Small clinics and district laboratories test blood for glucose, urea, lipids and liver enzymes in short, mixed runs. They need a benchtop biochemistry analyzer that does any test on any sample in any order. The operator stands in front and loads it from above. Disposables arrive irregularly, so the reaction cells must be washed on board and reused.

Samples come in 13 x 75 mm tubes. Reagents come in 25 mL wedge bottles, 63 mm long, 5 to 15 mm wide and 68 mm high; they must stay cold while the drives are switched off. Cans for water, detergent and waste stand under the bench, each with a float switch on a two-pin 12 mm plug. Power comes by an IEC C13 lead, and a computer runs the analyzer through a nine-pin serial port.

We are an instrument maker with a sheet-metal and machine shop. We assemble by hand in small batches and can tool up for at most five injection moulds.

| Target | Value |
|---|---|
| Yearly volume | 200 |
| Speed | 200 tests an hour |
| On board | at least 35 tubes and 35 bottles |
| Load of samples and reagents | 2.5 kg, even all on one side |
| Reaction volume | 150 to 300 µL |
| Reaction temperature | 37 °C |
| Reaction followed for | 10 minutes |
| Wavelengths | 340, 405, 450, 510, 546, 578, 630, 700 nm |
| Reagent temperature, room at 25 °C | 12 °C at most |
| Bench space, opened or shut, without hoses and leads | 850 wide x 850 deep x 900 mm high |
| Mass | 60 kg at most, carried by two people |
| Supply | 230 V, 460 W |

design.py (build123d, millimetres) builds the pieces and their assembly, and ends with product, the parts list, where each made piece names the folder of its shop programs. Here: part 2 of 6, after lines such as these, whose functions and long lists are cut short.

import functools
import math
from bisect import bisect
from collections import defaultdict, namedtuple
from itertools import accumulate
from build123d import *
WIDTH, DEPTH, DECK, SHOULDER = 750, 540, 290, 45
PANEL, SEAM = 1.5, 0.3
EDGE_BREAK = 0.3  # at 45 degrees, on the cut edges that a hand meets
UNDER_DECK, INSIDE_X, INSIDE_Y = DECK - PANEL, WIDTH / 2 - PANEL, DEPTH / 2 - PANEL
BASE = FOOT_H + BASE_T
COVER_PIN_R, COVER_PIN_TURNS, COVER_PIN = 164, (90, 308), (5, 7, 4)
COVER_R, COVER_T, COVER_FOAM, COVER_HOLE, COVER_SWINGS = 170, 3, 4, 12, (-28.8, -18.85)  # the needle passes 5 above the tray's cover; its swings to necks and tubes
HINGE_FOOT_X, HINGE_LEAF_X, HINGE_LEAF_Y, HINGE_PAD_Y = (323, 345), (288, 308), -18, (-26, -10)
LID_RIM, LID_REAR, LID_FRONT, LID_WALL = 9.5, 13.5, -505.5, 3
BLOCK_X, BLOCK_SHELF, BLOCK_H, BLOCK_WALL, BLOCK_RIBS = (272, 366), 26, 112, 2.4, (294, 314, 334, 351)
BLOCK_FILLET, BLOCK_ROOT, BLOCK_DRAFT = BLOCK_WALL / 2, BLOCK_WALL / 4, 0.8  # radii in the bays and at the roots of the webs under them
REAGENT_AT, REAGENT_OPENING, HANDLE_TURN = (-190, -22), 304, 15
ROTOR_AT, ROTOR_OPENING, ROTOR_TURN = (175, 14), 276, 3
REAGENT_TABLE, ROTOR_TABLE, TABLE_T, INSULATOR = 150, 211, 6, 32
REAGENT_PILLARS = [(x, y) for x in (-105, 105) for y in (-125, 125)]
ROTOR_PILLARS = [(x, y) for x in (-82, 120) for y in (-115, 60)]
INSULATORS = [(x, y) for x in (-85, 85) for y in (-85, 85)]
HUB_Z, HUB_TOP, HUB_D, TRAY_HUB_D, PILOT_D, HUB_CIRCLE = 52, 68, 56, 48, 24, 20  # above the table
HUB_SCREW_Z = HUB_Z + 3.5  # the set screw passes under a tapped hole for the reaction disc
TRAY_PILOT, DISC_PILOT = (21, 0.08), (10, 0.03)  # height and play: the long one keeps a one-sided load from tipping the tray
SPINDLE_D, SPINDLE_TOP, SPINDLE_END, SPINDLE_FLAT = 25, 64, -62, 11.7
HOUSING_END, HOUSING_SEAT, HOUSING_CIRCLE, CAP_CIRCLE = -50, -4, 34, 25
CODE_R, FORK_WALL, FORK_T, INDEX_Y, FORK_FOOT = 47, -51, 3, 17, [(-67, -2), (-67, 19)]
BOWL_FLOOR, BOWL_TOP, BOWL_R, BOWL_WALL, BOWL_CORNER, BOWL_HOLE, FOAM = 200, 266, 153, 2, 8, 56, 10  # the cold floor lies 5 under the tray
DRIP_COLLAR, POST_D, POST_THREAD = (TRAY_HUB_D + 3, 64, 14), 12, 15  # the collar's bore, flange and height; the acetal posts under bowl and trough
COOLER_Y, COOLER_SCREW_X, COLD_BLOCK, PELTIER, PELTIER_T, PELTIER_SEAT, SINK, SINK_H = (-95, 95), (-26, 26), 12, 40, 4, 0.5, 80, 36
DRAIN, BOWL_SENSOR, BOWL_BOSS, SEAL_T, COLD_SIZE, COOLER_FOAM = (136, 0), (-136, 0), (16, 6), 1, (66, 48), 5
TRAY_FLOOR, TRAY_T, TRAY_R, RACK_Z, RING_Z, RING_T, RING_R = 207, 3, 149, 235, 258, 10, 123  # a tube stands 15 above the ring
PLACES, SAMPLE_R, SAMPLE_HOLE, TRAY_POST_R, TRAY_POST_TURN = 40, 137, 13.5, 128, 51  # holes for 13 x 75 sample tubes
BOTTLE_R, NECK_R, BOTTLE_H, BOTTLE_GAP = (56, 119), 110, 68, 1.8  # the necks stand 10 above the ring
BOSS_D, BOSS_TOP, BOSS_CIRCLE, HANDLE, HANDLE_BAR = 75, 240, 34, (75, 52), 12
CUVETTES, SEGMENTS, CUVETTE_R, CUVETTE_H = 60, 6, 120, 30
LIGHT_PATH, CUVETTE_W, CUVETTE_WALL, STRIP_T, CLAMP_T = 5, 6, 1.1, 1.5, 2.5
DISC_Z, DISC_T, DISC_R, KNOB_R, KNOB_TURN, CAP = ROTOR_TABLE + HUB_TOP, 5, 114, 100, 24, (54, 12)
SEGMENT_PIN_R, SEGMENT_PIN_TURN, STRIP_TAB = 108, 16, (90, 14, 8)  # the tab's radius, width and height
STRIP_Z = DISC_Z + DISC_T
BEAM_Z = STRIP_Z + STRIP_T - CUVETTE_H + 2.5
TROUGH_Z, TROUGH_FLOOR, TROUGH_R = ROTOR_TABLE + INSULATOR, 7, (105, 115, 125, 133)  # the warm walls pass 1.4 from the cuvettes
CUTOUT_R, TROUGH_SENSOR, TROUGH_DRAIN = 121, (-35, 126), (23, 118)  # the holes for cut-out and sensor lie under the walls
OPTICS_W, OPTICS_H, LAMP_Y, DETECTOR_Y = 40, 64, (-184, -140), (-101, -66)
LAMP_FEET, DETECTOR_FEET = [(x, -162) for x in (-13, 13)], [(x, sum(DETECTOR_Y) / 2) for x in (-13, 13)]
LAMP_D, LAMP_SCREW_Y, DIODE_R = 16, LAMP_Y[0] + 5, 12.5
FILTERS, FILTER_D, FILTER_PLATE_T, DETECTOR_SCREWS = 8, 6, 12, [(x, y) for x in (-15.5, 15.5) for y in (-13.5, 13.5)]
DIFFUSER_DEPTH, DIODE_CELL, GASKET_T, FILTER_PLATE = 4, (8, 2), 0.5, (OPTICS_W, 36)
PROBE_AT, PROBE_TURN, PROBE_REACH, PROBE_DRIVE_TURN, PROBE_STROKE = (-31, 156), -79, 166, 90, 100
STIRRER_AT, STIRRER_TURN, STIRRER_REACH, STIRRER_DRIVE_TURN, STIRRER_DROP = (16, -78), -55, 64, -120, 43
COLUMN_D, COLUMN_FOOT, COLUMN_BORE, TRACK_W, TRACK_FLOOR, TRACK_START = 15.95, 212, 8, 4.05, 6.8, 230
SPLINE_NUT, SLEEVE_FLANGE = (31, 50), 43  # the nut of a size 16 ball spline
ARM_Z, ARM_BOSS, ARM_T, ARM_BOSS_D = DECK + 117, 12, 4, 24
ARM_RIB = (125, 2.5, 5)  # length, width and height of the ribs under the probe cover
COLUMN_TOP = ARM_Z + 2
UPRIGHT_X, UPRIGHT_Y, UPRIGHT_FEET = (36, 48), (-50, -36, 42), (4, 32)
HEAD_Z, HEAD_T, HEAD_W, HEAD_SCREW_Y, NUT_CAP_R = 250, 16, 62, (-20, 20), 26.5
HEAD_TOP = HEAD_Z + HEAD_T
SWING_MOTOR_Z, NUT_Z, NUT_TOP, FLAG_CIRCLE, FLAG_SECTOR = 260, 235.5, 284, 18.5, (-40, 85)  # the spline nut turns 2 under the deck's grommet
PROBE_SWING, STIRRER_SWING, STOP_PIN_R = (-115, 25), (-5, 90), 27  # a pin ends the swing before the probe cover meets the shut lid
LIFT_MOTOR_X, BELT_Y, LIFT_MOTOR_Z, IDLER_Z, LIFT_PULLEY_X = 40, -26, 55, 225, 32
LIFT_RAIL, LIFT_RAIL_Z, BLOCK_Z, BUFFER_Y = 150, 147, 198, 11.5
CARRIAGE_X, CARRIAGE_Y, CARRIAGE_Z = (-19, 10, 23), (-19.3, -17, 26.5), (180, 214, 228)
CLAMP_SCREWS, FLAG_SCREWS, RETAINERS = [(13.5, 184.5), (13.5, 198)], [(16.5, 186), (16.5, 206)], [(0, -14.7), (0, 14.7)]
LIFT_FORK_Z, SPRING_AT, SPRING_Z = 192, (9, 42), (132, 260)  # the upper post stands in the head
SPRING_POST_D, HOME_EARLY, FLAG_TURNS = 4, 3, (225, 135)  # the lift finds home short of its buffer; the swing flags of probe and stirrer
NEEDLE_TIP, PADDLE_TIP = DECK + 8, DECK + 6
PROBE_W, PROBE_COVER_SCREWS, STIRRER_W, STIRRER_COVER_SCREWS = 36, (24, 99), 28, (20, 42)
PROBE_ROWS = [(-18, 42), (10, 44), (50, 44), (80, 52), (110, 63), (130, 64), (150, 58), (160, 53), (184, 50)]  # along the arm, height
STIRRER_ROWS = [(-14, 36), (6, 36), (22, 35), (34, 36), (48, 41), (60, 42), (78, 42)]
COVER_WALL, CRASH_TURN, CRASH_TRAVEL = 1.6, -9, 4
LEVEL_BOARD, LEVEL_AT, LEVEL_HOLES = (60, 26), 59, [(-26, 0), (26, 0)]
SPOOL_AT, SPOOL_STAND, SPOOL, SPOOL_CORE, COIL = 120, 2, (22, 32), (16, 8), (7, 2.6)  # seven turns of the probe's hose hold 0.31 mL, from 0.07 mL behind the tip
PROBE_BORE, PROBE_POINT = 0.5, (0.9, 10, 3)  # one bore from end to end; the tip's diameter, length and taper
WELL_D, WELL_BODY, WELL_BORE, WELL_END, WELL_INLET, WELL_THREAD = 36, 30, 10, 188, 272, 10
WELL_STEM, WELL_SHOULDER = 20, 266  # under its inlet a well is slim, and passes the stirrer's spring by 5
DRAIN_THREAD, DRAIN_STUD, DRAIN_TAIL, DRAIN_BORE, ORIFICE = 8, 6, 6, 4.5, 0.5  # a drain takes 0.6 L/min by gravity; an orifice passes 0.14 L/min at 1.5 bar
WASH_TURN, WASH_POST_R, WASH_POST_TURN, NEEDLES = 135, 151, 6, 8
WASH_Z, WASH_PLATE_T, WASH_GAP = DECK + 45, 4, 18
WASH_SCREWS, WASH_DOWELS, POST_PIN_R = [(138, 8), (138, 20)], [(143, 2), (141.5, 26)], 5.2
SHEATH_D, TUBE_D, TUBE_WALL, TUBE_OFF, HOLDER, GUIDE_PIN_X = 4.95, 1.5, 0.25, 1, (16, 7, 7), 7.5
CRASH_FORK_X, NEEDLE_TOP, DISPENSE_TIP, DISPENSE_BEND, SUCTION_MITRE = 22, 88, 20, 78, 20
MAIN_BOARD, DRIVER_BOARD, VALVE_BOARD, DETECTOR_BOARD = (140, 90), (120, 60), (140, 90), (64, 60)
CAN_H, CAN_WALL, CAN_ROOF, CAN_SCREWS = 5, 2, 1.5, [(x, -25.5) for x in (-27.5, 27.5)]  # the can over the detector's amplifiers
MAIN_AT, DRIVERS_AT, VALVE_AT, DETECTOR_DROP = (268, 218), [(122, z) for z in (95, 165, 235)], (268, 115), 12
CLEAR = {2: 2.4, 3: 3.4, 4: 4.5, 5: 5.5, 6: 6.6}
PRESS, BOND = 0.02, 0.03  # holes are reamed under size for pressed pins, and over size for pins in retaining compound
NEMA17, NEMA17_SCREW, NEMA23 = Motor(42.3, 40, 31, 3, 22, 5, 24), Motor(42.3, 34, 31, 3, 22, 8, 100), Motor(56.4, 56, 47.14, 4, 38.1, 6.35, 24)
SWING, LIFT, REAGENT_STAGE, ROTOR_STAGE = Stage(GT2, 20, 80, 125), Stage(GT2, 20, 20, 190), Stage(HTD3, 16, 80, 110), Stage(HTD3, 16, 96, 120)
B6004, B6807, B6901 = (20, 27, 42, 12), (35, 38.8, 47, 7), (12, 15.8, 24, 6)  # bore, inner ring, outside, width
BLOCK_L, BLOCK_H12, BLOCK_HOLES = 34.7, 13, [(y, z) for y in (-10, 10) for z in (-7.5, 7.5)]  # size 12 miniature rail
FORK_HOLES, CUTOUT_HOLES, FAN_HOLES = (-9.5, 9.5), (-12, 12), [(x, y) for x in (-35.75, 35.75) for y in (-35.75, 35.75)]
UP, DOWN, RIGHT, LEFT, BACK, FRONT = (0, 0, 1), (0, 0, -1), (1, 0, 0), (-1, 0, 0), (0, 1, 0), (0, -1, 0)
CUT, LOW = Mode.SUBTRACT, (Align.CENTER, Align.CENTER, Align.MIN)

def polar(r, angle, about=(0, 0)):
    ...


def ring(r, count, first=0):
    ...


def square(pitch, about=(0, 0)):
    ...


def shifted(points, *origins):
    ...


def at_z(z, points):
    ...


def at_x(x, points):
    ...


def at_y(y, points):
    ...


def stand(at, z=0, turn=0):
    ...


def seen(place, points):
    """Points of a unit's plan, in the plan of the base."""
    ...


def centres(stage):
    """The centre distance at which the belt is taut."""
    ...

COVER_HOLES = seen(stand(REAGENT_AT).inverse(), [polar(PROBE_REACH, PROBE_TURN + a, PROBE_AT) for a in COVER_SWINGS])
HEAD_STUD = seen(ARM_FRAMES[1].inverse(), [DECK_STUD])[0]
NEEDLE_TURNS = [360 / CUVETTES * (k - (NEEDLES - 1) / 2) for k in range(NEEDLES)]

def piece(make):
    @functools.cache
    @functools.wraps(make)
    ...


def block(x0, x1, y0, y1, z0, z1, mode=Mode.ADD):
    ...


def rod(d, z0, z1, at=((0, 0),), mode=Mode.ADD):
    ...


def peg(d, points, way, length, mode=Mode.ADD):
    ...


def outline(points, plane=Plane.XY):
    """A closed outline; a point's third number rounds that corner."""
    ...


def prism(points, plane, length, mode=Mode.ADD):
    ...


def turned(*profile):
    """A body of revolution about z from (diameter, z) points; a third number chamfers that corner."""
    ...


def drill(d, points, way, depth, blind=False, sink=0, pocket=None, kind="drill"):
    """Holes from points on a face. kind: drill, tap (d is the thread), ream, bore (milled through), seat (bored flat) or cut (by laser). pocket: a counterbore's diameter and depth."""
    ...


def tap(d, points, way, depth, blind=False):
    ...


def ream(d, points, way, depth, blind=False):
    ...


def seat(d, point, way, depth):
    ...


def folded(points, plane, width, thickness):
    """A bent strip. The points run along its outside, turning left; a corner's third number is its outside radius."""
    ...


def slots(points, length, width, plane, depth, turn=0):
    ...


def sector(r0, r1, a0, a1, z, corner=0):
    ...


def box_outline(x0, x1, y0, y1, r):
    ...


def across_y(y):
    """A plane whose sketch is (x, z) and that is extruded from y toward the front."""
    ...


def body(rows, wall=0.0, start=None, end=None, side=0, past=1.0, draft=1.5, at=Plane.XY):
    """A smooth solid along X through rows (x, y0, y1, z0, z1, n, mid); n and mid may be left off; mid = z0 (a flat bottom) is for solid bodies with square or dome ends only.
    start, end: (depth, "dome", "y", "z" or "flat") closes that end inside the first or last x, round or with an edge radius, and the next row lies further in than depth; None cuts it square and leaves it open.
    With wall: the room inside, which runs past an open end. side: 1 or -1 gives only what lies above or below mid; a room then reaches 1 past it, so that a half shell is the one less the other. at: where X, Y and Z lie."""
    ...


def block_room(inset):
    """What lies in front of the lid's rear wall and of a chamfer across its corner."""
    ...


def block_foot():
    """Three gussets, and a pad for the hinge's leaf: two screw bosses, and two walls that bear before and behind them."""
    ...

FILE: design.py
@piece
def make_hinge_block(side):
    (x0, x1), shelf, front, r = BLOCK_X, BLOCK_SHELF, -58, BLOCK_FILLET
    room, hollow, foot = block_room(0), block_room(BLOCK_WALL + r), block_foot()

    def plan(y, inset, floor):
        return outline([(x0 + inset, floor), (x1 - inset, floor), (x1 - 4 - inset, BLOCK_H - inset, 12 - inset), (x0 + 12 + inset, BLOCK_H - inset, 18 - inset), (x0 + inset, 50, 100 - inset)], across_y(y))
    with BuildPart() as support:
        loft([plan(LID_REAR, 0, shelf), plan(front, 0.8, shelf)], ruled=True)
        prism([(LID_REAR, shelf), (-37, shelf), (-52, BLOCK_H + 1, 10), (LID_REAR, BLOCK_H + 1)], Plane.YZ.offset(x0), x1 - x0, Mode.INTERSECT)
        bays = loft([plan(LID_REAR, 3.1 + r, shelf + 3 + r), plan(front, 2.3 + r, shelf + 2.2 + r)], ruled=True, mode=Mode.PRIVATE) & hollow
        ribs = [extrude(outline([(x - 1.45 - r, LID_REAR), (x - 0.75 - r, front), (x + 0.75 + r, front), (x + 1.45 + r, LID_REAR)]), BLOCK_H, dir=UP, mode=Mode.PRIVATE) for x in BLOCK_RIBS]
        for bay in (bays - ribs).solids():  # each bay is grown by the radius of its corners
            offset(bay, r, mode=CUT)
        add(foot)
        add(room, mode=Mode.INTERSECT)
        add([Solid.make_cone(1.78, 1.54, shelf - 0.5, Plane((x, HINGE_LEAF_Y, 0))) for x in HINGE_LEAF_X], mode=CUT)
        if side < 0:
            mirror(about=Plane.YZ, mode=Mode.REPLACE)
    return support.part


# ======== Carousel drives, about the spindle at the table's top
def drive_holes(stage, way):
    """Holes of a table for housing, motor and fork bracket; the motor lies toward way along x."""
    motor = (way * centres(stage), 0)
    rod(50.2, -TABLE_T, 0, mode=CUT)
    slots([motor], NEMA23.pilot + 3.3, NEMA23.pilot + 0.3, Plane.XY, -TABLE_T)
    slots(square(NEMA23.pitch, motor), CLEAR[4] + 3, CLEAR[4], Plane.XY, -TABLE_T)
    tap(4, at_z(0, ring(HOUSING_CIRCLE, 4, 45)), DOWN, TABLE_T)
    tap(3, at_z(0, [(way * x, way * y) for x, y in FORK_FOOT]), DOWN, TABLE_T)


@piece
def make_reagent_table():
    half = SINK / 2 + 2
    with BuildPart() as table:
        prism(box_outline(-125, 120, -150, 150, 12), Plane.XY, -TABLE_T)
        for y in COOLER_Y:
            prism(box_outline(-half, half, y - half, y + half, 2), Plane.XY, -TABLE_T, CUT)
        drive_holes(REAGENT_STAGE, -1)
        drill(CLEAR[6], at_z(0, REAGENT_PILLARS), DOWN, TABLE_T)
        drill(CLEAR[4], at_z(0, INSULATORS), DOWN, TABLE_T)
    return table.part


@piece
def make_rotor_table():
    with BuildPart() as table:
        prism([(-98, -128, 12), (-26, -128, 6), (-26, -186, 6), (26, -186, 6), (26, -128, 6), (135, -128, 12), (135, 98, 12), (-98, 98, 12)], Plane.XY, -TABLE_T)
        drive_holes(ROTOR_STAGE, 1)
        tap(4, at_z(0, INSULATORS), DOWN, TABLE_T)
        drill(CLEAR[6], at_z(0, ROTOR_PILLARS), DOWN, TABLE_T)
        drill(CLEAR[4], at_z(0, LAMP_FEET + DETECTOR_FEET), DOWN, TABLE_T)
    return table.part


@piece
def make_spindle_housing():
    with BuildPart() as housing:  # seat for two 6004 bearings
        turned((B6004[2], HOUSING_END, 0.5), (58, HOUSING_END, 0.5), (58, -12), (78, -12, 0.5), (78, -TABLE_T, 0.5), (50, -TABLE_T), (50, -1, 0.5), (37, -1), (37, HOUSING_SEAT), (B6004[2], HOUSING_SEAT))
        drill(CLEAR[4], at_z(-TABLE_T, ring(HOUSING_CIRCLE, 4, 45)), DOWN, 6)
        tap(3, at_z(HOUSING_END, ring(CAP_CIRCLE, 3)), UP, 8, True)
    return housing.part


@piece
def make_sleeve(bore, d, length):
    with BuildPart() as sleeve:
        turned((bore, 0), (d, 0, 0.3), (d, length, 0.3), (bore, length))
    return sleeve.part


@piece
def make_bearing_cap(bore, d, circle):
    with BuildPart() as cap:
        rod(d, 0, PANEL)
        rod(bore, 0, PANEL, mode=CUT)
        rod(CLEAR[3], 0, PANEL, ring(circle, 3), CUT)
    return cap.part


CLIP_Z = HOUSING_END - 0.6  # the circlip's face, behind a wave washer
SPINDLE_SEATS, SEAT_STEP = (B6004[0] - 0.02, B6004[0] + 0.01), HOUSING_SEAT - B6004[3] - 1  # the lower bearing slides under the wave washer, the upper one is pressed on


@piece
def make_spindle():
    d, tight = SPINDLE_SEATS
    with BuildPart() as spindle:  # groove for circlip DIN 471 20 x 1.2
        turned((0, SPINDLE_END), (d, SPINDLE_END, 0.5), (d, CLIP_Z - 1.2), (19, CLIP_Z - 1.2), (19, CLIP_Z + 0.1), (d, CLIP_Z + 0.1), (d, SEAT_STEP), (tight, SEAT_STEP + 1), (tight, HOUSING_SEAT),
               (SPINDLE_D - 0.03, HOUSING_SEAT), (SPINDLE_D - 0.03, SPINDLE_TOP, 0.5), (0, SPINDLE_TOP))
        block(-10, 10, SPINDLE_FLAT, 20, 10, SPINDLE_TOP, CUT)  # flat for the set screws of pulley and hub
        tap(5, [(0, 0, SPINDLE_TOP)], DOWN, 10, True)
        tap(3, [(x, 0, SPINDLE_END) for x in (-5.5, 5.5)], UP, 6, True)
        ream(3 + BOND, [(0, 0, SPINDLE_END)], UP, 6.5, True)  # for the pin that centres the code disc
    return spindle.part


@piece
def make_hub(pilot, outside):
    top, d, seat_z = HUB_TOP + pilot[0], PILOT_D - pilot[1], HUB_TOP + 4
    with BuildPart() as hub:
        turned((SPINDLE_D, HUB_Z, 0.5), (outside, HUB_Z, 0.5), (outside, HUB_TOP, 0.5), (d, HUB_TOP), (d, top, 1), (0, top), (0, SPINDLE_TOP), (SPINDLE_D, SPINDLE_TOP))
        drill(CLEAR[5], [(0, 0, top)], DOWN, top - SPINDLE_TOP, pocket=(10, top - seat_z))
        if pilot is DISC_PILOT:
            tap(4, at_z(HUB_TOP, ring(HUB_CIRCLE, 3, 90)), DOWN, 6.2, True)
        ream(4 - PRESS, [(0, -HUB_CIRCLE, HUB_TOP)], DOWN, HUB_TOP - HUB_Z)
        tap(4, [(0, outside / 2, HUB_SCREW_Z)], FRONT, outside / 2 - 11)
    return hub.part


@piece
def make_code_disc(count):
    with BuildPart() as disc:
        with BuildSketch():
            Circle(CODE_R)
            with PolarLocations(CODE_R, count):  # one index slot for each place
                Rectangle(5, 1.6, mode=CUT)
            with Locations((CODE_R - 5.2, 0)):  # home window
                Rectangle(2.6, 2, mode=CUT)
            with Locations((-5.5, 0), (5.5, 0)):
                Circle(CLEAR[3] / 2, mode=CUT)
        extrude(amount=1)
        ream(3, [(0, 0, 1)], DOWN, 1)
    return disc.part


@piece
def make_fork_bracket():
    with BuildPart() as bracket:
        folded([(FORK_WALL, SPINDLE_END - 16), (FORK_WALL, -TABLE_T, 2 * FORK_T), (FORK_WALL - 24, -TABLE_T)], across_y(INDEX_Y + 9), INDEX_Y + 18, FORK_T)
        drill(CLEAR[3], at_z(-TABLE_T, FORK_FOOT), DOWN, FORK_T, kind="cut")
        tap(3, [(FORK_WALL, y, SPINDLE_END - 0.5 + z) for y in (0, INDEX_Y) for z in FORK_HOLES], LEFT, FORK_T)
    return bracket.part


# ======== Cold bowl and reagent tray
BOWL_INSIDE, COLD_Z = BOWL_FLOOR + BOWL_WALL, BOWL_FLOOR - COLD_BLOCK
COOLER_SCREWS = [(x, y) for x in COOLER_SCREW_X for y in COOLER_Y]
SINK_TOP, OUTER_FIN = COLD_Z + PELTIER_SEAT - PELTIER_T, 8.5
SINK_CUTOUT = [(x, SINK / 2, -SINK_H / 2) for x in CUTOUT_HOLES]
TRAY_POSTS = ring(TRAY_POST_R, 5, TRAY_POST_TURN)
PLACE_TURNS = [TRAY_POST_TURN + 360 / PLACES * (k + 0.5) for k in range(PLACES)]


@piece
def make_cold_bowl():
    outer = BOWL_R + BOWL_WALL
    with BuildPart() as bowl:
        revolve(outline([(BOWL_HOLE / 2, BOWL_FLOOR), (outer, BOWL_FLOOR, BOWL_CORNER + BOWL_WALL), (outer, BOWL_TOP), (BOWL_R, BOWL_TOP), (BOWL_R, BOWL_INSIDE, BOWL_CORNER), (BOWL_HOLE / 2, BOWL_INSIDE)], Plane.XZ), Axis.Z)
        drill(CLEAR[4], at_z(BOWL_INSIDE, INSULATORS + COOLER_SCREWS + [DRAIN]), DOWN, BOWL_WALL)
    return bowl.part


@piece
def make_bowl_boss(thread):
    d, h = BOWL_BOSS
    with BuildPart() as boss:
        turned((0, 0), (d, 0, 0.3), (d, h, 0.3), (0, h))
        tap(thread, [(0, 0, h)], DOWN, h)
    return boss.part


@piece
def make_rolled_band(r, thickness, height):
    with BuildPart() as band:
        gap = math.degrees(0.2 / r)
        extrude(sector(r, r + thickness, gap, 360 - gap, 0), height, dir=UP)
    return band.part


@piece
def make_foam_floor():
    with BuildPart() as foam:
        rod(2 * (BOWL_R + BOWL_WALL), 0, FOAM)
        rod(DRIP_COLLAR[1] + 2, 0, FOAM, mode=CUT)
        rod(POST_D + 2, 0, FOAM, INSULATORS, CUT)
        rod(BOWL_BOSS[0] + 1, 0, FOAM, [DRAIN, BOWL_SENSOR], CUT)
        for y in COOLER_Y:
            prism(box_outline(-COLD_SIZE[0] / 2, COLD_SIZE[0] / 2, y - COLD_SIZE[1] / 2, y + COLD_SIZE[1] / 2, 3), Plane.XY, FOAM, CUT)
    return foam.part


@piece
def make_drip_collar():  # stands between the hub and the tray's boss
    bore, flange, height = DRIP_COLLAR
    with BuildPart() as collar:
        turned((bore, -2), (flange, -2, 0.5), (flange, 0), (BOWL_HOLE - 0.6, 0), (BOWL_HOLE - 0.6, height, 0.3), (bore, height))
    return collar.part


@piece
def make_bowl_post():  # a screw from each end, so that no metal leads heat from the table to the bowl
    length = BOWL_FLOOR - REAGENT_TABLE
    with BuildPart() as post:
        turned((0, 0), (POST_D, 0, 0.3), (POST_D, length, 0.3), (0, length))
        tap(4, [(0, 0, 0)], UP, POST_THREAD, True)
        tap(4, [(0, 0, length)], DOWN, POST_THREAD, True)
    return post.part


@piece
def make_cold_block():  # seat for a 40 x 40 Peltier module
    half = PELTIER / 2 + 0.15
    with BuildPart() as cold:
        prism(box_outline(-COLD_SIZE[0] / 2, COLD_SIZE[0] / 2, -COLD_SIZE[1] / 2, COLD_SIZE[1] / 2, 3), Plane.XY, COLD_BLOCK)
        prism(box_outline(-half, half, -half, half, 2.5), Plane.XY, PELTIER_SEAT, CUT)
        drill(5, at_z(0, square(PELTIER - 1)), UP, PELTIER_SEAT, True, kind="seat")
        drill(CLEAR[4], [(x, 0, COLD_BLOCK) for x in COOLER_SCREW_X], DOWN, COLD_BLOCK)
    return cold.part


@piece
def make_cooler_gasket():  # closed-cell foam that keeps the air from the module and the cold block's underside
    half = PELTIER / 2
    with BuildPart() as gasket:
        prism(box_outline(-SINK / 2, SINK / 2, -30, 30, 3), Plane.XY, COOLER_FOAM)
        prism(box_outline(-half - 0.2, half + 0.2, -half - 0.2, half + 0.2, 0.5), Plane.XY, COOLER_FOAM, CUT)
        rod(5, 0, COOLER_FOAM, [(x, 0) for x in COOLER_SCREW_X], CUT)
    return gasket.part


def sink_section():
    """The outline of the whole sink, fins down, as (across, z) points; the thick fins take screws."""
    fins = [(-4, 4), *((8.3 + 5.8 * k, 9.8 + 5.8 * k) for k in range(4)), (SINK / 2 - OUTER_FIN, SINK / 2)]
    fins = [(-b, -a) for a, b in fins[:0:-1]] + fins
    comb = [p for a, b in fins for p in ((a, -6), (a, -SINK_H), (b, -SINK_H), (b, -6))]
    return [(-SINK / 2, 0), *comb[1:-1], (SINK / 2, 0)]


@piece
def make_heat_sink():
    with BuildPart() as sink:
        prism(sink_section(), Plane.YZ.offset(-SINK / 2), SINK)
        tap(4, [(x, 0, 0) for x in COOLER_SCREW_X], DOWN, 9, True)
        tap(4, at_z(-SINK_H, FAN_HOLES), UP, 12, True)
        tap(3, SINK_CUTOUT, FRONT, OUTER_FIN)
    return sink.part


def wedge(grow):
    """The plan of a reagent bottle."""
    slope = math.tan(math.pi / PLACES)
    return [(r + s * grow, side * (r * slope - BOTTLE_GAP + grow), 1.5 + grow) for r, s, side in ((BOTTLE_R[0], -1, -1), (BOTTLE_R[1], 1, -1), (BOTTLE_R[1], 1, 1), (BOTTLE_R[0], -1, 1))]


@piece
def make_tray_floor():
    with BuildPart() as floor:
        rod(2 * TRAY_R, 0, TRAY_T)
        rod(HUB_D + 4, 0, TRAY_T, mode=CUT)
        rod(CLEAR[3], 0, TRAY_T, ring(BOSS_CIRCLE, 4, 45), CUT)
        rod(8, 0, TRAY_T, [polar(SAMPLE_R, a) for a in PLACE_TURNS], CUT)  # seats for the tubes' round ends
        tap(3, at_z(TRAY_T, TRAY_POSTS), DOWN, TRAY_T)
    return floor.part


@piece
def make_bottle_rack():
    with BuildPart() as rack:
        rod(2 * TRAY_R, 0, TRAY_T)
        rod(BOSS_D + 1, 0, TRAY_T, mode=CUT)
        rod(SAMPLE_HOLE, 0, TRAY_T, [polar(SAMPLE_R, a) for a in PLACE_TURNS], CUT)
        rod(CLEAR[3], 0, TRAY_T, TRAY_POSTS, CUT)
        window = outline(wedge(0.3))
        extrude([Rot(0, 0, a) * window.face() for a in PLACE_TURNS], TRAY_T, dir=UP, mode=CUT)
    return rack.part


@piece
def make_sample_ring():
    with BuildPart() as samples:
        rod(2 * TRAY_R, 0, RING_T)
        rod(2 * RING_R, 0, RING_T, mode=CUT)
        rod(SAMPLE_HOLE, 0, RING_T, [polar(SAMPLE_R, a) for a in PLACE_TURNS], CUT)
        drill(CLEAR[3], at_z(RING_T, TRAY_POSTS), DOWN, RING_T, sink=6.8)
    return samples.part


@piece
def make_tray_boss():
    low, roof = TRAY_FLOOR + TRAY_T, REAGENT_TABLE + HUB_TOP
    with BuildPart() as boss:
        turned((HUB_D + 4, low, 0.5), (BOSS_D, low, 0.5), (BOSS_D, BOSS_TOP, 2), (PILOT_D, BOSS_TOP), (PILOT_D, roof, 1), (HUB_D + 4, roof))
        tap(3, at_z(low, ring(BOSS_CIRCLE, 4, 45)), UP, 8, True)
        drill(4.1, [(0, -HUB_CIRCLE, BOSS_TOP)], DOWN, BOSS_TOP - roof)  # the drive pin is seen through its hole as the tray is turned on to it
        drill(CLEAR[4], [(s * HUB_CIRCLE, 0, roof) for s in (-1, 1)], UP, BOSS_TOP - roof, pocket=(9, 6))
    return boss.part


@piece
def make_tray_cover():  # formed sheet; its raised middle clears the tray's handle and is the grip
    t = COVER_T
    with BuildPart() as cover:
        revolve(outline([(48.66, 0, 5), (COVER_R, 0), (COVER_R, t), (51, t, 2), (48, 12 + t, 5), (0, 12 + t), (0, 12), (45.66, 12, 2)], Plane.XZ), Axis.Z)
        rod(COVER_PIN[0] + 0.6, 0, t, [polar(COVER_PIN_R, a) for a in COVER_PIN_TURNS], CUT)
        rod(COVER_HOLE, 0, t, COVER_HOLES, CUT)
    return cover.part


@piece
def make_cover_foam():
    with BuildPart() as foam:
        rod(REAGENT_OPENING - 4, 0, COVER_FOAM)
        rod(110, 0, COVER_FOAM, mode=CUT)
        rod(COVER_HOLE + 2, 0, COVER_FOAM, COVER_HOLES, CUT)
    return foam.part


@piece
def make_tray_handle():
    (length, height), t = HANDLE, HANDLE_BAR
    with BuildPart() as handle:
        prism([(-length / 2, 0, 3), (length / 2, 0, 3), (length / 2, height, 15), (-length / 2, height, 15)], across_y(t / 2), t)
        prism(box_outline(t - length / 2, length / 2 - t, t + 2, height - t + 1, 4), across_y(t / 2), t, CUT)
        fillet([e for f in handle.faces().filter_by(Axis.Y) if f.area > 1000 for e in f.edges()], 2.5)
        drill(3.3, [(s * HUB_CIRCLE, 0, 0) for s in (-1, 1)], UP, 10.5, True)
    return handle.part


CUVETTE_TURNS = [360 / CUVETTES * (k - (CUVETTES / SEGMENTS - 1) / 2) for k in range(CUVETTES // SEGMENTS)]
SEGMENT_TURNS = [360 / SEGMENTS * k for k in range(SEGMENTS)]
SEGMENT_HOLES = [polar(KNOB_R, s * KNOB_TURN) for s in (-1, 1)]
KNOBS = [polar(KNOB_R, a + s * KNOB_TURN) for a in SEGMENT_TURNS for s in (-1, 1)]
SEGMENT_PINS = [polar(SEGMENT_PIN_R, s * SEGMENT_PIN_TURN) for s in (-1, 1)]
DISC_PINS = [polar(SEGMENT_PIN_R, a + s * SEGMENT_PIN_TURN) for a in SEGMENT_TURNS for s in (-1, 1)]
SEGMENT_HALF = 180 / SEGMENTS - 0.15
CUTOUT_AT = [(0, CUTOUT_R + y) for y in CUTOUT_HOLES]


@piece
def make_reaction_disc():
    with BuildPart() as disc:
        rod(2 * DISC_R, 0, DISC_T)
        ream(PILOT_D, [(0, 0, DISC_T)], DOWN, DISC_T)
        drill(CLEAR[4], at_z(DISC_T, ring(HUB_CIRCLE, 3, 90)), DOWN, DISC_T, sink=9.2)
        drill(4.1, [(0, -HUB_CIRCLE, DISC_T)], DOWN, DISC_T)  # the pilot centres, the pin lets it on one way only, and the countersunk screws hold it
        ream(2 + BOND, at_z(DISC_T, DISC_PINS), DOWN, DISC_T)
        tap(3, at_z(DISC_T, KNOBS), DOWN, DISC_T)
    return disc.part


@piece
def make_rotor_cap():
    d, h = CAP
    with BuildPart() as cap:
        turned((PILOT_D + 0.2, 0, 0.5), (d, 0, 0.5), (d, h, 1), (0, h), (0, 7), (PILOT_D + 0.2, 7))
    return cap.part


def cuvette_walls(grow, z0, z1, draft, mode):
    """The segment's ten cells, to size at the beam and drafted toward their mouths."""
    beam, slope = BEAM_Z - STRIP_Z, math.tan(math.radians(draft))
    ends = [outline(box_outline(CUVETTE_R - LIGHT_PATH / 2 - g, CUVETTE_R + LIGHT_PATH / 2 + g, -CUVETTE_W / 2 - g, CUVETTE_W / 2 + g, 0.3 + grow), Plane.XY.offset(z)).face()
            for z in (z0, z1) for g in [grow + (z - beam) * slope]]
    cell = loft(ends, ruled=True, mode=Mode.PRIVATE)
    with Locations(*[Rot(0, 0, a) for a in CUVETTE_TURNS]):
        add(cell, mode=mode)


@piece
def make_cuvette_strip():
    floor, (r, width, height) = STRIP_T - CUVETTE_H, STRIP_TAB
    with BuildPart() as strip:
        extrude(sector(r - 2, CUVETTE_R + 6, -SEGMENT_HALF, SEGMENT_HALF, 0, 1), STRIP_T, dir=UP)
        cuvette_walls(CUVETTE_WALL, floor - CUVETTE_WALL, 0, 0.6, Mode.ADD)
        cuvette_walls(0, floor, STRIP_T, 0.6, CUT)
        rod(3.6, 0, STRIP_T, SEGMENT_HOLES, CUT)
        rod(2.1, 0, STRIP_T, SEGMENT_PINS[:1], CUT)  # a hole and a slot for the disc's pins
        slots(SEGMENT_PINS[1:], 2.9, 2.1, Plane.XY, STRIP_T, 90)
        loft([outline(box_outline(r - 0.8 + g, r + 0.8 - g, -width / 2 + g, width / 2 - g, 0.5), Plane.XY.offset(z)) for z, g in ((STRIP_T, 0), (STRIP_T + height, 0.15))], ruled=True)  # tab to lift it by
    return strip.part


@piece
def make_segment_clamp():
    with BuildPart() as clamp:
        extrude(sector(KNOB_R - 8, CUVETTE_R + 9, -SEGMENT_HALF, SEGMENT_HALF, 0, 1), CLAMP_T, dir=UP)
        window = outline(box_outline(CUVETTE_R - 3.5, CUVETTE_R + 3.5, -4, 4, 0.8))
        extrude([Rot(0, 0, a) * window.face() for a in CUVETTE_TURNS], CLAMP_T, dir=UP, mode=CUT)
        rod(CLEAR[3], 0, CLAMP_T, SEGMENT_HOLES, CUT)
        rod(2.6, 0, CLAMP_T, SEGMENT_PINS, CUT)
        loft([outline(box_outline(KNOB_R - 1.1 + g, KNOB_R + 1.1 - g, -9 + g, 9 - g, 0.6), Plane.XY.offset(z)) for z, g in ((CLAMP_T, 0), (CLAMP_T + 7, 0.2))], ruled=True)  # grip
    return clamp.part


@piece
def make_trough():
    inner, c0, c1, rim = (2 * r for r in TROUGH_R)
    floor, outer = TROUGH_Z + TROUGH_FLOOR, ROTOR_OPENING - 1
    with BuildPart() as trough:
        turned((inner, TROUGH_Z), (outer, TROUGH_Z, EDGE_BREAK), (outer, DECK, EDGE_BREAK), (rim, DECK, EDGE_BREAK), (rim, DISC_Z + 1), (c1, DISC_Z + 1, EDGE_BREAK), (c1, floor), (c0, floor),
               (c0, DISC_Z - 2, EDGE_BREAK), (inner, DISC_Z - 2, EDGE_BREAK))
        drill(CLEAR[4], at_z(TROUGH_Z, INSULATORS), UP, TROUGH_FLOOR)
        tap(3, at_z(TROUGH_Z, CUTOUT_AT), UP, 6, True)
        tap(4, at_z(TROUGH_Z, [TROUGH_SENSOR]), UP, 6, True)
        tap(DRAIN_THREAD, at_z(TROUGH_Z, [TROUGH_DRAIN]), UP, TROUGH_FLOOR)
        drill(3, [(0, -outer / 2, BEAM_Z)], BACK, (outer - inner) / 2 + 0.5)  # light ports
    return trough.part


BEAM = BEAM_Z - ROTOR_TABLE


@piece
def make_lamp_house():
    y0, y1 = LAMP_Y
    with BuildPart() as house:
        prism(box_outline(-OPTICS_W / 2, OPTICS_W / 2, 0, OPTICS_H, 2), across_y(y1), y1 - y0)
        seat(LAMP_D, (0, y0, BEAM), BACK, 32)
        seat(12.05, (0, y1, BEAM), FRONT, 5)  # for a 12 mm lens
        drill(10, [(0, y1 - 5, BEAM)], FRONT, y1 - y0 - 37)
        drill(6, [(0, y0 + y, OPTICS_H) for y in (16, 26)], DOWN, OPTICS_H - BEAM - 6)  # vents
        tap(3, [(OPTICS_W / 2, LAMP_SCREW_Y, BEAM)], LEFT, (OPTICS_W - LAMP_D) / 2 + 1)
        tap(4, at_z(0, LAMP_FEET), UP, 8, True)
    return house.part


@piece
def make_detector_block():
    y0, y1 = DETECTOR_Y
    with BuildPart() as detector:
        prism(box_outline(-OPTICS_W / 2, OPTICS_W / 2, 0, OPTICS_H, 2), across_y(y1), y1 - y0)
        seat(28, (0, y1, BEAM), FRONT, 28)
        seat(12.05, (0, y0, BEAM), BACK, DIFFUSER_DEPTH)  # for the 12 mm diffuser that spreads the beam over the filters
        drill(10, [(0, y0 + DIFFUSER_DEPTH, BEAM)], BACK, y1 - y0 - 28 - DIFFUSER_DEPTH)
        tap(3, at_y(y1, shifted(DETECTOR_SCREWS, (0, BEAM))), FRONT, 8, True)
        tap(4, at_z(0, DETECTOR_FEET), UP, 8, True)
    return detector.part


DIODES = ring(DIODE_R, FILTERS, 180 / FILTERS)
DIFFUSER_GAP = DETECTOR_Y[1] - DETECTOR_Y[0] - DIFFUSER_DEPTH
RAYS = [Vector(x, y, DIFFUSER_GAP + FILTER_PLATE_T - 1).normalized() for x, y in DIODES]
FILTER_SEAT = 4  # along the ray, from where it enters the plate


def on_ray(ray, depth):
    return Vector(0, 0, -DIFFUSER_GAP) + ray * (DIFFUSER_GAP / ray.Z + depth)


@piece
def make_filter_plate():  # each filter lies square to its ray
    (w, h), (cell, deep) = FILTER_PLATE, DIODE_CELL
    with BuildPart() as plate:
        prism(box_outline(-w / 2, w / 2, -h / 2, h / 2, 2), Plane.XY, FILTER_PLATE_T)
        drill(CLEAR[3], at_z(FILTER_PLATE_T, DETECTOR_SCREWS), DOWN, FILTER_PLATE_T)
        rod(cell, FILTER_PLATE_T - deep, FILTER_PLATE_T, DIODES, CUT)
        for ray in RAYS:
            drill(FILTER_D + 0.1, [on_ray(ray, -1)], ray, FILTER_SEAT + 1, True)
            drill(4.5, [on_ray(ray, -1)], ray, FILTER_PLATE_T + 0.5)
    return plate.part


@piece
def make_detector_gasket():  # between the filter plate and the board
    w, h = FILTER_PLATE
    with BuildPart() as gasket:
        prism(box_outline(-w / 2, w / 2, -h / 2, h / 2, 2), Plane.XY, GASKET_T)
        rod(CLEAR[3], 0, GASKET_T, DETECTOR_SCREWS, CUT)
        rod(DIODE_CELL[0], 0, GASKET_T, DIODES, CUT)
    return gasket.part


COVER_SCREWS, CAN_TOP = shifted(CAN_SCREWS, (0, -DETECTOR_DROP)), DETECTOR_DROP - FILTER_PLATE[1] / 2 - 0.3


@piece
def make_detector_back(thickness):  # the cover and its gasket shade the diodes and screen the amplifiers from behind
    (w, h), (wide, high) = FILTER_PLATE, DETECTOR_BOARD
    half = [(wide / 2, -high / 2 - DETECTOR_DROP, 2), (wide / 2, -h / 2, 2), (w / 2, -h / 2, 2), (w / 2, h / 2, 2)]
    with BuildPart() as cover:
        prism(half + [(-x, y, r) for x, y, r in half[::-1]], Plane.XY, thickness)
        rod(CLEAR[3], 0, thickness, DETECTOR_SCREWS + COVER_SCREWS, CUT)
    return cover.part


def can_room():
    """The plan of the room under the can, about the board's middle; it is open toward the filter plate, under which the diodes' tracks come."""
    x, y, (bx, by), mouth = DETECTOR_BOARD[0] / 2 - CAN_WALL, CAN_WALL - DETECTOR_BOARD[1] / 2, CAN_SCREWS[1], FILTER_PLATE[0] / 2
    half = [(bx - 4, y, 3), (bx - 4, by + 4, 3), (x, by + 4, 3), (x, CAN_TOP - CAN_WALL, 3), (mouth, CAN_TOP - CAN_WALL, 0.5), (mouth, CAN_TOP + 1, 0.5)]
    return half + [(-x, y, r) for x, y, r in half[::-1]]


@piece
def make_detector_can():  # screens amplifiers and converter; its screws join it to the board's ground and to the cover
    w, h = DETECTOR_BOARD
    with BuildPart() as can:
        prism(box_outline(-w / 2, w / 2, -h / 2, CAN_TOP, 1), Plane.XY, CAN_H)
        prism(can_room(), Plane.XY, CAN_H - CAN_ROOF, CUT)
        tap(3, at_z(0, CAN_SCREWS), UP, CAN_H)
    return can.part


@piece
def make_light_hood():  # foam that shuts the gap between trough and detector block
    with BuildPart() as hood:
        rod(24, 0, 5)
        rod(13, 0, 5, mode=CUT)
    return hood.part


# ======== Arm drive, the same for probe and stirrer
def rail_holes(length):
    return [25 * k - length / 2 + 12.5 for k in range(length // 25)]


BUFFER_Z = [BLOCK_Z - PROBE_STROKE - BLOCK_L / 2 - 5, BLOCK_Z + BLOCK_L / 2 + 5]
LIFT_FORK_Y, SWING_FORK_Z = CARRIAGE_Y[2] + PANEL / 2, NUT_Z - 0.5
SWING_MOTOR = (centres(SWING), 0)
STOP_PINS = [polar(STOP_PIN_R, arm - drive + flag + FLAG_SECTOR[0] + limits[0] - math.degrees(math.asin(1.5 / STOP_PIN_R)))  # where the flag's edge lies at the end of each arm's swing
             for arm, drive, flag, limits in zip((PROBE_TURN, STIRRER_TURN), (PROBE_DRIVE_TURN, STIRRER_DRIVE_TURN), FLAG_TURNS, (PROBE_SWING, STIRRER_SWING))]


@piece
def make_arm_upright():
    (x0, x1), (y0, y1, y2) = UPRIGHT_X, UPRIGHT_Y
    face = Plane.YZ.offset(x0)
    with BuildPart() as upright:
        prism([(y0, BASE), (y2, BASE), (y2, HEAD_Z), (y1, HEAD_Z), (y1, 100, 10), (y0, 86, 4)], face, x1 - x0)
        prism([(y0 - 9, LIFT_MOTOR_Z - 23), (BELT_Y + 23, LIFT_MOTOR_Z - 23, 5), (BELT_Y + 23, LIFT_MOTOR_Z + 23, 5), (y0 - 9, LIFT_MOTOR_Z + 23)], Plane.YZ.offset(LIFT_MOTOR_X), x1 - x0, CUT)
        slots([(BELT_Y, LIFT_MOTOR_Z)], NEMA17.pilot + 2.2, NEMA17.pilot + 0.2, face, x1 - x0, 90)
        slots(square(NEMA17.pitch, (BELT_Y, LIFT_MOTOR_Z)), CLEAR[3] + 2, CLEAR[3], face, x1 - x0, 90)
        by_arm = [(BUFFER_Y, BUFFER_Z[1]), *((LIFT_FORK_Y + y, LIFT_FORK_Z) for y in FORK_HOLES)]
        tap(3, at_x(x0, [(0, LIFT_RAIL_Z + z) for z in rail_holes(LIFT_RAIL)] + [(0, SWING_FORK_Z + z) for z in FORK_HOLES] + [(BUFFER_Y, BUFFER_Z[0])]
                    + shifted(by_arm, (0, 0), (0, -STIRRER_DROP))), RIGHT, x1 - x0)
        tap(5, [(x0, BELT_Y, IDLER_Z)], RIGHT, x1 - x0)
        tap(5, [((x0 + x1) / 2, y, BASE) for y in UPRIGHT_FEET], UP, 14, True)
        tap(5, [((x0 + x1) / 2, y, HEAD_Z) for y in HEAD_SCREW_Y], DOWN, 12, True)
    return upright.part

@piece
def make_arm_head():
    half, end = HEAD_W / 2, 96
    with BuildPart() as head:
        prism([(-half, -half, half - 1), (end, -half, 4), (end, half, 4), (-half, half, half - 1)], Plane.XY.offset(HEAD_Z), HEAD_T)
        block(UPRIGHT_X[1] + 1, end, -half, half, HEAD_Z, SWING_MOTOR_Z, CUT)
        drill(B6807[2] - 4, [(0, 0, HEAD_Z)], UP, HEAD_T - 2 * B6807[3], kind="bore")
        seat(B6807[2], (0, 0, HEAD_TOP), DOWN, 2 * B6807[3])
        slots([SWING_MOTOR], NEMA17.pilot + 2.2, NEMA17.pilot + 0.2, Plane.XY.offset(HEAD_Z), HEAD_T)
        slots(square(NEMA17.pitch, SWING_MOTOR), CLEAR[3] + 2, CLEAR[3], Plane.XY.offset(HEAD_Z), HEAD_T)
        drill(CLEAR[5], [(sum(UPRIGHT_X) / 2, y, HEAD_TOP) for y in HEAD_SCREW_Y], DOWN, HEAD_T, pocket=(9.5, 6))
        tap(3, at_z(HEAD_TOP, ring(NUT_CAP_R, 3)), DOWN, 6, True)
        tap(4, at_z(HEAD_TOP, [HEAD_STUD]), DOWN, 8, True)
        ream(3 + BOND, at_z(HEAD_Z, STOP_PINS), UP, 5.5, True)
        tap(3, [(SPRING_AT[0], half, SPRING_Z[1])], FRONT, 5.8, True)
    return head.part


@piece
def make_nut_sleeve():
    seat_z, bore = HEAD_TOP - 2 * B6807[3], SPLINE_NUT[0] + BOND
    with BuildPart() as sleeve:
        turned((bore, NUT_Z, 0.5), (SLEEVE_FLANGE, NUT_Z, 0.5), (SLEEVE_FLANGE, HEAD_Z - 2, 0.5), (38.5, HEAD_Z - 2), (38.5, seat_z), (B6807[0], seat_z), (B6807[0], NUT_TOP, 0.5), (bore, NUT_TOP, 0.3))
        tap(3, at_z(NUT_Z, ring(FLAG_CIRCLE, 4, 45)), UP, 6, True)
    return sleeve.part


@piece
def make_swing_flag():
    with BuildPart() as flag:
        rod(SLEEVE_FLANGE + 1, 0, 1)
        extrude(sector(18, 31, *FLAG_SECTOR, 0, 1), 1, dir=UP)  # shades the fork from home to one end of the range
        rod(SPLINE_NUT[0] - 1, 0, 1, mode=CUT)
        rod(CLEAR[3], 0, 1, ring(FLAG_CIRCLE, 2), CUT)
    return flag.part


@piece
def make_arm_carriage():
    (x0, x1, x2), (y0, y1, y2), (z0, z1, z2) = CARRIAGE_X, CARRIAGE_Y, CARRIAGE_Z
    with BuildPart() as carriage:
        prism([(x0, y0, 12), (x2, y0), (x2, y2), (x0, y2, 12)], Plane.XY.offset(z0), z2 - z0)
        block(x0, x1, y0, y2, z0, z1, CUT)
        prism([(x1 - 5, y0), (x2, y0), (x2, y1), (x1 - 2.7, y1, 6.5)], Plane.XY.offset(z1 - 2), z2 - z1 + 2, CUT)  # clears the idler
        drill(19.5, [(0, 0, z1)], UP, z2 - z1 - 2 * B6901[3], kind="bore")
        seat(B6901[2], (0, 0, z2), DOWN, 2 * B6901[3])
        tap(3, at_z(z2, RETAINERS), DOWN, 6.5, True)
        drill(CLEAR[3], at_x(x2, shifted(BLOCK_HOLES, (0, BLOCK_Z))), LEFT, x2 - x1)
        tap(3, at_y(y0, CLAMP_SCREWS), BACK, 5, True)
        tap(3, at_y(y2, FLAG_SCREWS), FRONT, 6, True)
    return carriage.part


@piece
def make_belt_clamp():
    y = CARRIAGE_Y[0]
    with BuildPart() as clamp:
        prism(box_outline(9.5, 24, 180, 202.5, 1.5), across_y(y), 4)
        block(17, 24, y - 1.1, y, 180, 202.5, CUT)  # squeezes the belt on to the carriage
        drill(CLEAR[3], at_y(y, CLAMP_SCREWS), FRONT, 4)
    return clamp.part


@piece
def make_lift_flag():
    y = CARRIAGE_Y[2] + PANEL
    with BuildPart() as flag:
        prism([(3, SPRING_Z[0] - 5, 3), (15, SPRING_Z[0] - 5, 3), (22, 170, 10), (22, 182, 1), (31, 182, 1), (31, LIFT_FORK_Z + HOME_EARLY, 1), (22, LIFT_FORK_Z + HOME_EARLY, 1), (22, 211, 2), (3, 211, 2)], across_y(y), PANEL)
        peg(CLEAR[3], at_y(y, FLAG_SCREWS + [(SPRING_AT[0], SPRING_Z[0])]), FRONT, PANEL, CUT)
    return flag.part


COLUMN_CLIP = CARRIAGE_Z[2] - 2 * B6901[3]


@piece
def make_column():
    """The hollow shaft of a ball spline, with its end turned by its maker."""
    d = B6901[0]
    with BuildPart() as column:  # groove for circlip DIN 471 12 x 1
        turned((COLUMN_BORE, COLUMN_FOOT, 0.3), (d, COLUMN_FOOT, 0.5), (d, COLUMN_CLIP - 1.05), (11.5, COLUMN_CLIP - 1.05), (11.5, COLUMN_CLIP + 0.05), (d, COLUMN_CLIP + 0.05), (d, CARRIAGE_Z[2]),
               (COLUMN_D, CARRIAGE_Z[2]), (COLUMN_D, COLUMN_TOP, 0.5), (COLUMN_BORE, COLUMN_TOP, 0.3))
        for s in (-1, 1):
            block(s * TRACK_FLOOR, s * COLUMN_D, -TRACK_W / 2, TRACK_W / 2, TRACK_START, COLUMN_TOP, CUT)
    return column.part


@piece
def make_spline_nut():
    d, length = SPLINE_NUT
    with BuildPart() as nut:
        turned((16, 0, 0.3), (d, 0, 0.5), (d, length, 0.5), (16, length, 0.3))
        for s in (-1, 1):
            block(s * (TRACK_FLOOR + 0.05), s * 9, 0.01 - TRACK_W / 2, TRACK_W / 2 - 0.01, 3, length - 3)
    return nut.part


@piece
def make_spring(d, wire, length):
    with BuildPart() as spring:
        turned((d - 2 * wire, 0), (d, 0), (d, length), (d - 2 * wire, length))
    return spring.part


# ======== Probe and stirrer heads, about the column at the arm plate's underside
CRASH_FRAME = stand((PROBE_REACH, 0), ARM_T, 180 + CRASH_TURN)
CRASH_FORK = (CRASH_FORK_X, HOLDER[1] / 2 + 0.25)
CRASH_FORK_HOLES = [(CRASH_FORK[0], CRASH_FORK[1] + y) for y in FORK_HOLES]
PROBE_TOP, PROBE_SHEATH, UNION = 33, (-85, 13), (5, 9, 5)  # the union's diameter, length and grip
SUCTION_HEEL = TUBE_D / 2 * math.tan(math.radians(SUCTION_MITRE))
BRIDGE_SCREWS, STIRRER_MOTOR_SCREWS = [(PROBE_REACH, -10), (PROBE_REACH, 10)], [(STIRRER_REACH, -5), (STIRRER_REACH, 5)]


def plate_width(cover):
    return cover - 2 * COVER_WALL - 1.8


def arm_plate(reach, width, cover_screws):
    with BuildSketch() as plan:
        with Locations((reach / 2, 0)):
            SlotCenterToCenter(reach, plate_width(width))
    extrude(plan.sketch, ARM_T)
    rod(ARM_BOSS_D, -ARM_BOSS, ARM_T)
    seat(16, (0, 0, -ARM_BOSS), UP, COLUMN_TOP - ARM_Z + ARM_BOSS)
    drill(9, [(0, 0, ARM_T)], DOWN, ARM_Z + ARM_T - COLUMN_TOP)
    tap(4, [(-ARM_BOSS_D / 2, 0, -ARM_BOSS / 2)], RIGHT, 5)
    drill(CLEAR[3], [(x, 0, ARM_T) for x in cover_screws], DOWN, ARM_T)


@piece
def make_probe_arm():
    (length, width, height), edge = ARM_RIB, plate_width(PROBE_W) / 2
    with BuildPart() as arm:
        arm_plate(PROBE_REACH, PROBE_W, PROBE_COVER_SCREWS)
        for s in (-1, 1):
            block(0, length, s * edge, s * (edge - width), ARM_T, ARM_T + height)
        ream(9, [(PROBE_REACH, 0, ARM_T)], DOWN, ARM_T)
        ream(2 + BOND, at_z(ARM_T, seen(CRASH_FRAME, [(GUIDE_PIN_X, 0)])), DOWN, ARM_T)
        tap(3, at_z(ARM_T, BRIDGE_SCREWS + seen(CRASH_FRAME, CRASH_FORK_HOLES) + shifted(LEVEL_HOLES, (LEVEL_AT, 0))), DOWN, ARM_T)
        drill(CLEAR[3], [(SPOOL_AT, 0, ARM_T)], DOWN, ARM_T)
    return arm.part


@piece
def make_heater_spool():  # warms the reagent in the hose that is wound on it and bedded in heat-conducting silicone
    (d, height), (core, z0) = SPOOL, SPOOL_CORE
    with BuildPart() as spool:
        turned((0, 0), (d, 0, 0.5), (d, z0), (core, z0), (core, height, 0.5), (0, height))
        tap(3, [(0, 0, 0)], UP, 7, True)
        drill(6.05, [(0, 0, height)], DOWN, 19, True)  # for a 6 x 20 cartridge
    return spool.part


@piece
def make_stirrer_arm():
    with BuildPart() as arm:
        arm_plate(STIRRER_REACH, STIRRER_W, STIRRER_COVER_SCREWS)
        drill(6.1, [(STIRRER_REACH, 0, ARM_T)], DOWN, ARM_T)
        drill(2.2, at_z(ARM_T, STIRRER_MOTOR_SCREWS), DOWN, ARM_T)
    return arm.part


def arm_cover(heights, width, fullness, screws, start, end):
    rows = [(x, -width / 2, width / 2, -1 - h, h - 1, fullness, -1) for x, h in heights]
    outer, room, clip = (body(rows, wall, start, end, side=1, draft=0) for wall in (0, COVER_WALL, COVER_WALL / 2))
    add(outer)
    add(room, mode=CUT)
    for x in screws:  # screw bosses
        add(Solid.make_cylinder(3.5, 80, Plane((x, 0, ARM_T))) & clip)
    drill(2.3, [(x, 0, ARM_T) for x in screws], UP, 11, True)


@piece
def make_probe_cover():
    with BuildPart() as cover:
        arm_cover(PROBE_ROWS, PROBE_W, 4, PROBE_COVER_SCREWS, (PROBE_W / 2, "z"), (PROBE_W / 2 + 2, "dome"))
    return cover.part


@piece
def make_stirrer_cover():
    with BuildPart() as cover:
        arm_cover(STIRRER_ROWS, STIRRER_W, 7, STIRRER_COVER_SCREWS, (STIRRER_W / 2, "z"), (STIRRER_W / 2, "z"))
    return cover.part


@piece
def make_probe_guide():
    with BuildPart() as guide:
        turned((8.4, -7), (20, -7, 1), (20, 0), (8.95, 0), (8.95, ARM_T - 0.2, 0.3), (5, ARM_T - 0.2), (5, -1), (8.4, -1))
    return guide.part


@piece
def make_probe_holder():
    top = ARM_T + WASH_GAP + 3
    with BuildPart() as holder:
        turned((0, -20), (8, -20, 1), (8, -1 - CRASH_TRAVEL), (SHEATH_D, -1 - CRASH_TRAVEL), (SHEATH_D, top, 0.3), (0, top))
        drill(3.05, [(0, 0, -20)], UP, 33, True, sink=3.6)
        drill(1.6, [(0, 0, top)], DOWN, top - 13)
    return holder.part


@piece
def make_probe_needle():  # one polished tube with no joint; its tip is ground down, where a tube works would swage it
    (d, point, taper), length = PROBE_POINT, ARM_Z + PROBE_TOP - NEEDLE_TIP
    with BuildPart() as needle:
        turned((PROBE_BORE, 0), (d, 0), (d, point), (TUBE_D, point + taper), (TUBE_D, length), (PROBE_BORE, length))
    return needle.part


@piece
def make_probe_sheath():
    length = PROBE_SHEATH[1] - PROBE_SHEATH[0]
    with BuildPart() as sheath:
        turned((TUBE_D + 0.1, 0), (2.2, 0), (3, 4), (3, length), (TUBE_D + 0.1, length))
    return sheath.part


@piece
def make_suction_needle():
    with BuildPart() as needle:
        turned((TUBE_D - 2 * TUBE_WALL, 0), (TUBE_D, 0), (TUBE_D, NEEDLE_TOP), (TUBE_D - 2 * TUBE_WALL, NEEDLE_TOP))
        split(bisect_by=Plane((0, 0, SUCTION_HEEL), z_dir=(-math.tan(math.radians(SUCTION_MITRE)), 0, 1)))  # cut on the slant, so that the floor doesn't shut it
    return needle.part


@piece
def make_spring_bridge():
    with BuildPart() as bridge:
        with BuildSketch():
            SlotOverall(27, 9, rotation=90)
        extrude(amount=PANEL)
        rod(5.3, 0, PANEL, mode=CUT)
        rod(CLEAR[3], 0, PANEL, [(0, y) for _, y in BRIDGE_SCREWS], CUT)
    return bridge.part


COUPLING_L, PADDLE_L, PADDLE_D, PADDLE_BLADE = 33, 44, 1.5, 12


@piece
def make_paddle_coupling():
    with BuildPart() as coupling:
        turned((0, 0), (4, 0), (6, 4), (6, COUPLING_L, 0.3), (0, COUPLING_L))
        drill(PADDLE_D + 0.05, [(0, 0, 0)], UP, 12, True, sink=2.2)
        drill(2.05, [(0, 0, COUPLING_L)], DOWN, 8, True, sink=2.7)
        tap(2, [(0, 3, 7), (0, 3, COUPLING_L - 3)], FRONT, 2.6)
    return coupling.part


@piece
def make_paddle():
    d, blade = PADDLE_D, PADDLE_BLADE
    with BuildPart() as paddle:
        block(-0.98 * d, 0.98 * d, -0.2 * d, 0.2 * d, 0, blade)
        with BuildSketch(Plane.XY.offset(blade)):
            Rectangle(1.96 * d, 0.4 * d)
        with BuildSketch(Plane.XY.offset(blade + 1.2 * d)):
            Circle(d / 2)
        loft()
        rod(d, blade + 1.2 * d, PADDLE_L)
    return paddle.part


@piece
def make_rinse_well():
    top, clip = DECK + 1.5, UNDER_DECK - 0.05
    with BuildPart() as well:  # groove for circlip DIN 471 30 x 1.5
        turned((0, WELL_END), (WELL_STEM, WELL_END, 1), (WELL_STEM, WELL_SHOULDER), (WELL_BODY, WELL_SHOULDER, 1), (WELL_BODY, clip - 1.5), (28.6, clip - 1.5), (28.6, clip + 0.1), (WELL_BODY, clip + 0.1), (WELL_BODY, DECK),
               (WELL_D, DECK), (WELL_D, top, 0.5), (27, top), (24, DECK - 4), (WELL_BORE, DECK - 12), (0, DECK - 12))
        drill(WELL_BORE, [(0, 0, DECK - 12)], DOWN, DECK - 12 - WELL_END - WELL_THREAD - 2, True)
        tap(DRAIN_THREAD, [(0, 0, WELL_END)], UP, WELL_THREAD + 1)
        tap(5, [(WELL_BODY / 2, 0, WELL_INLET)], LEFT, WELL_THREAD + 1)
    return well.part


# ======== Wash head, about the rotor's axis at the lower plate's underside
WASH_PAD = polar(WASH_POST_R, WASH_POST_TURN)
POST_PINS = [(s * POST_PIN_R, 0) for s in (-1, 1)]
NEEDLE_FRAMES = [Rot(0, 0, a) * Pos(CUVETTE_R, 0, 0) for a in NEEDLE_TURNS]


def wash_pad():
    x, y = WASH_PAD
    return [(134, y - 19, 3), (x + 12, y - 12, 10), (x + 12, y + 12, 10), (134, y + 14, 3)]
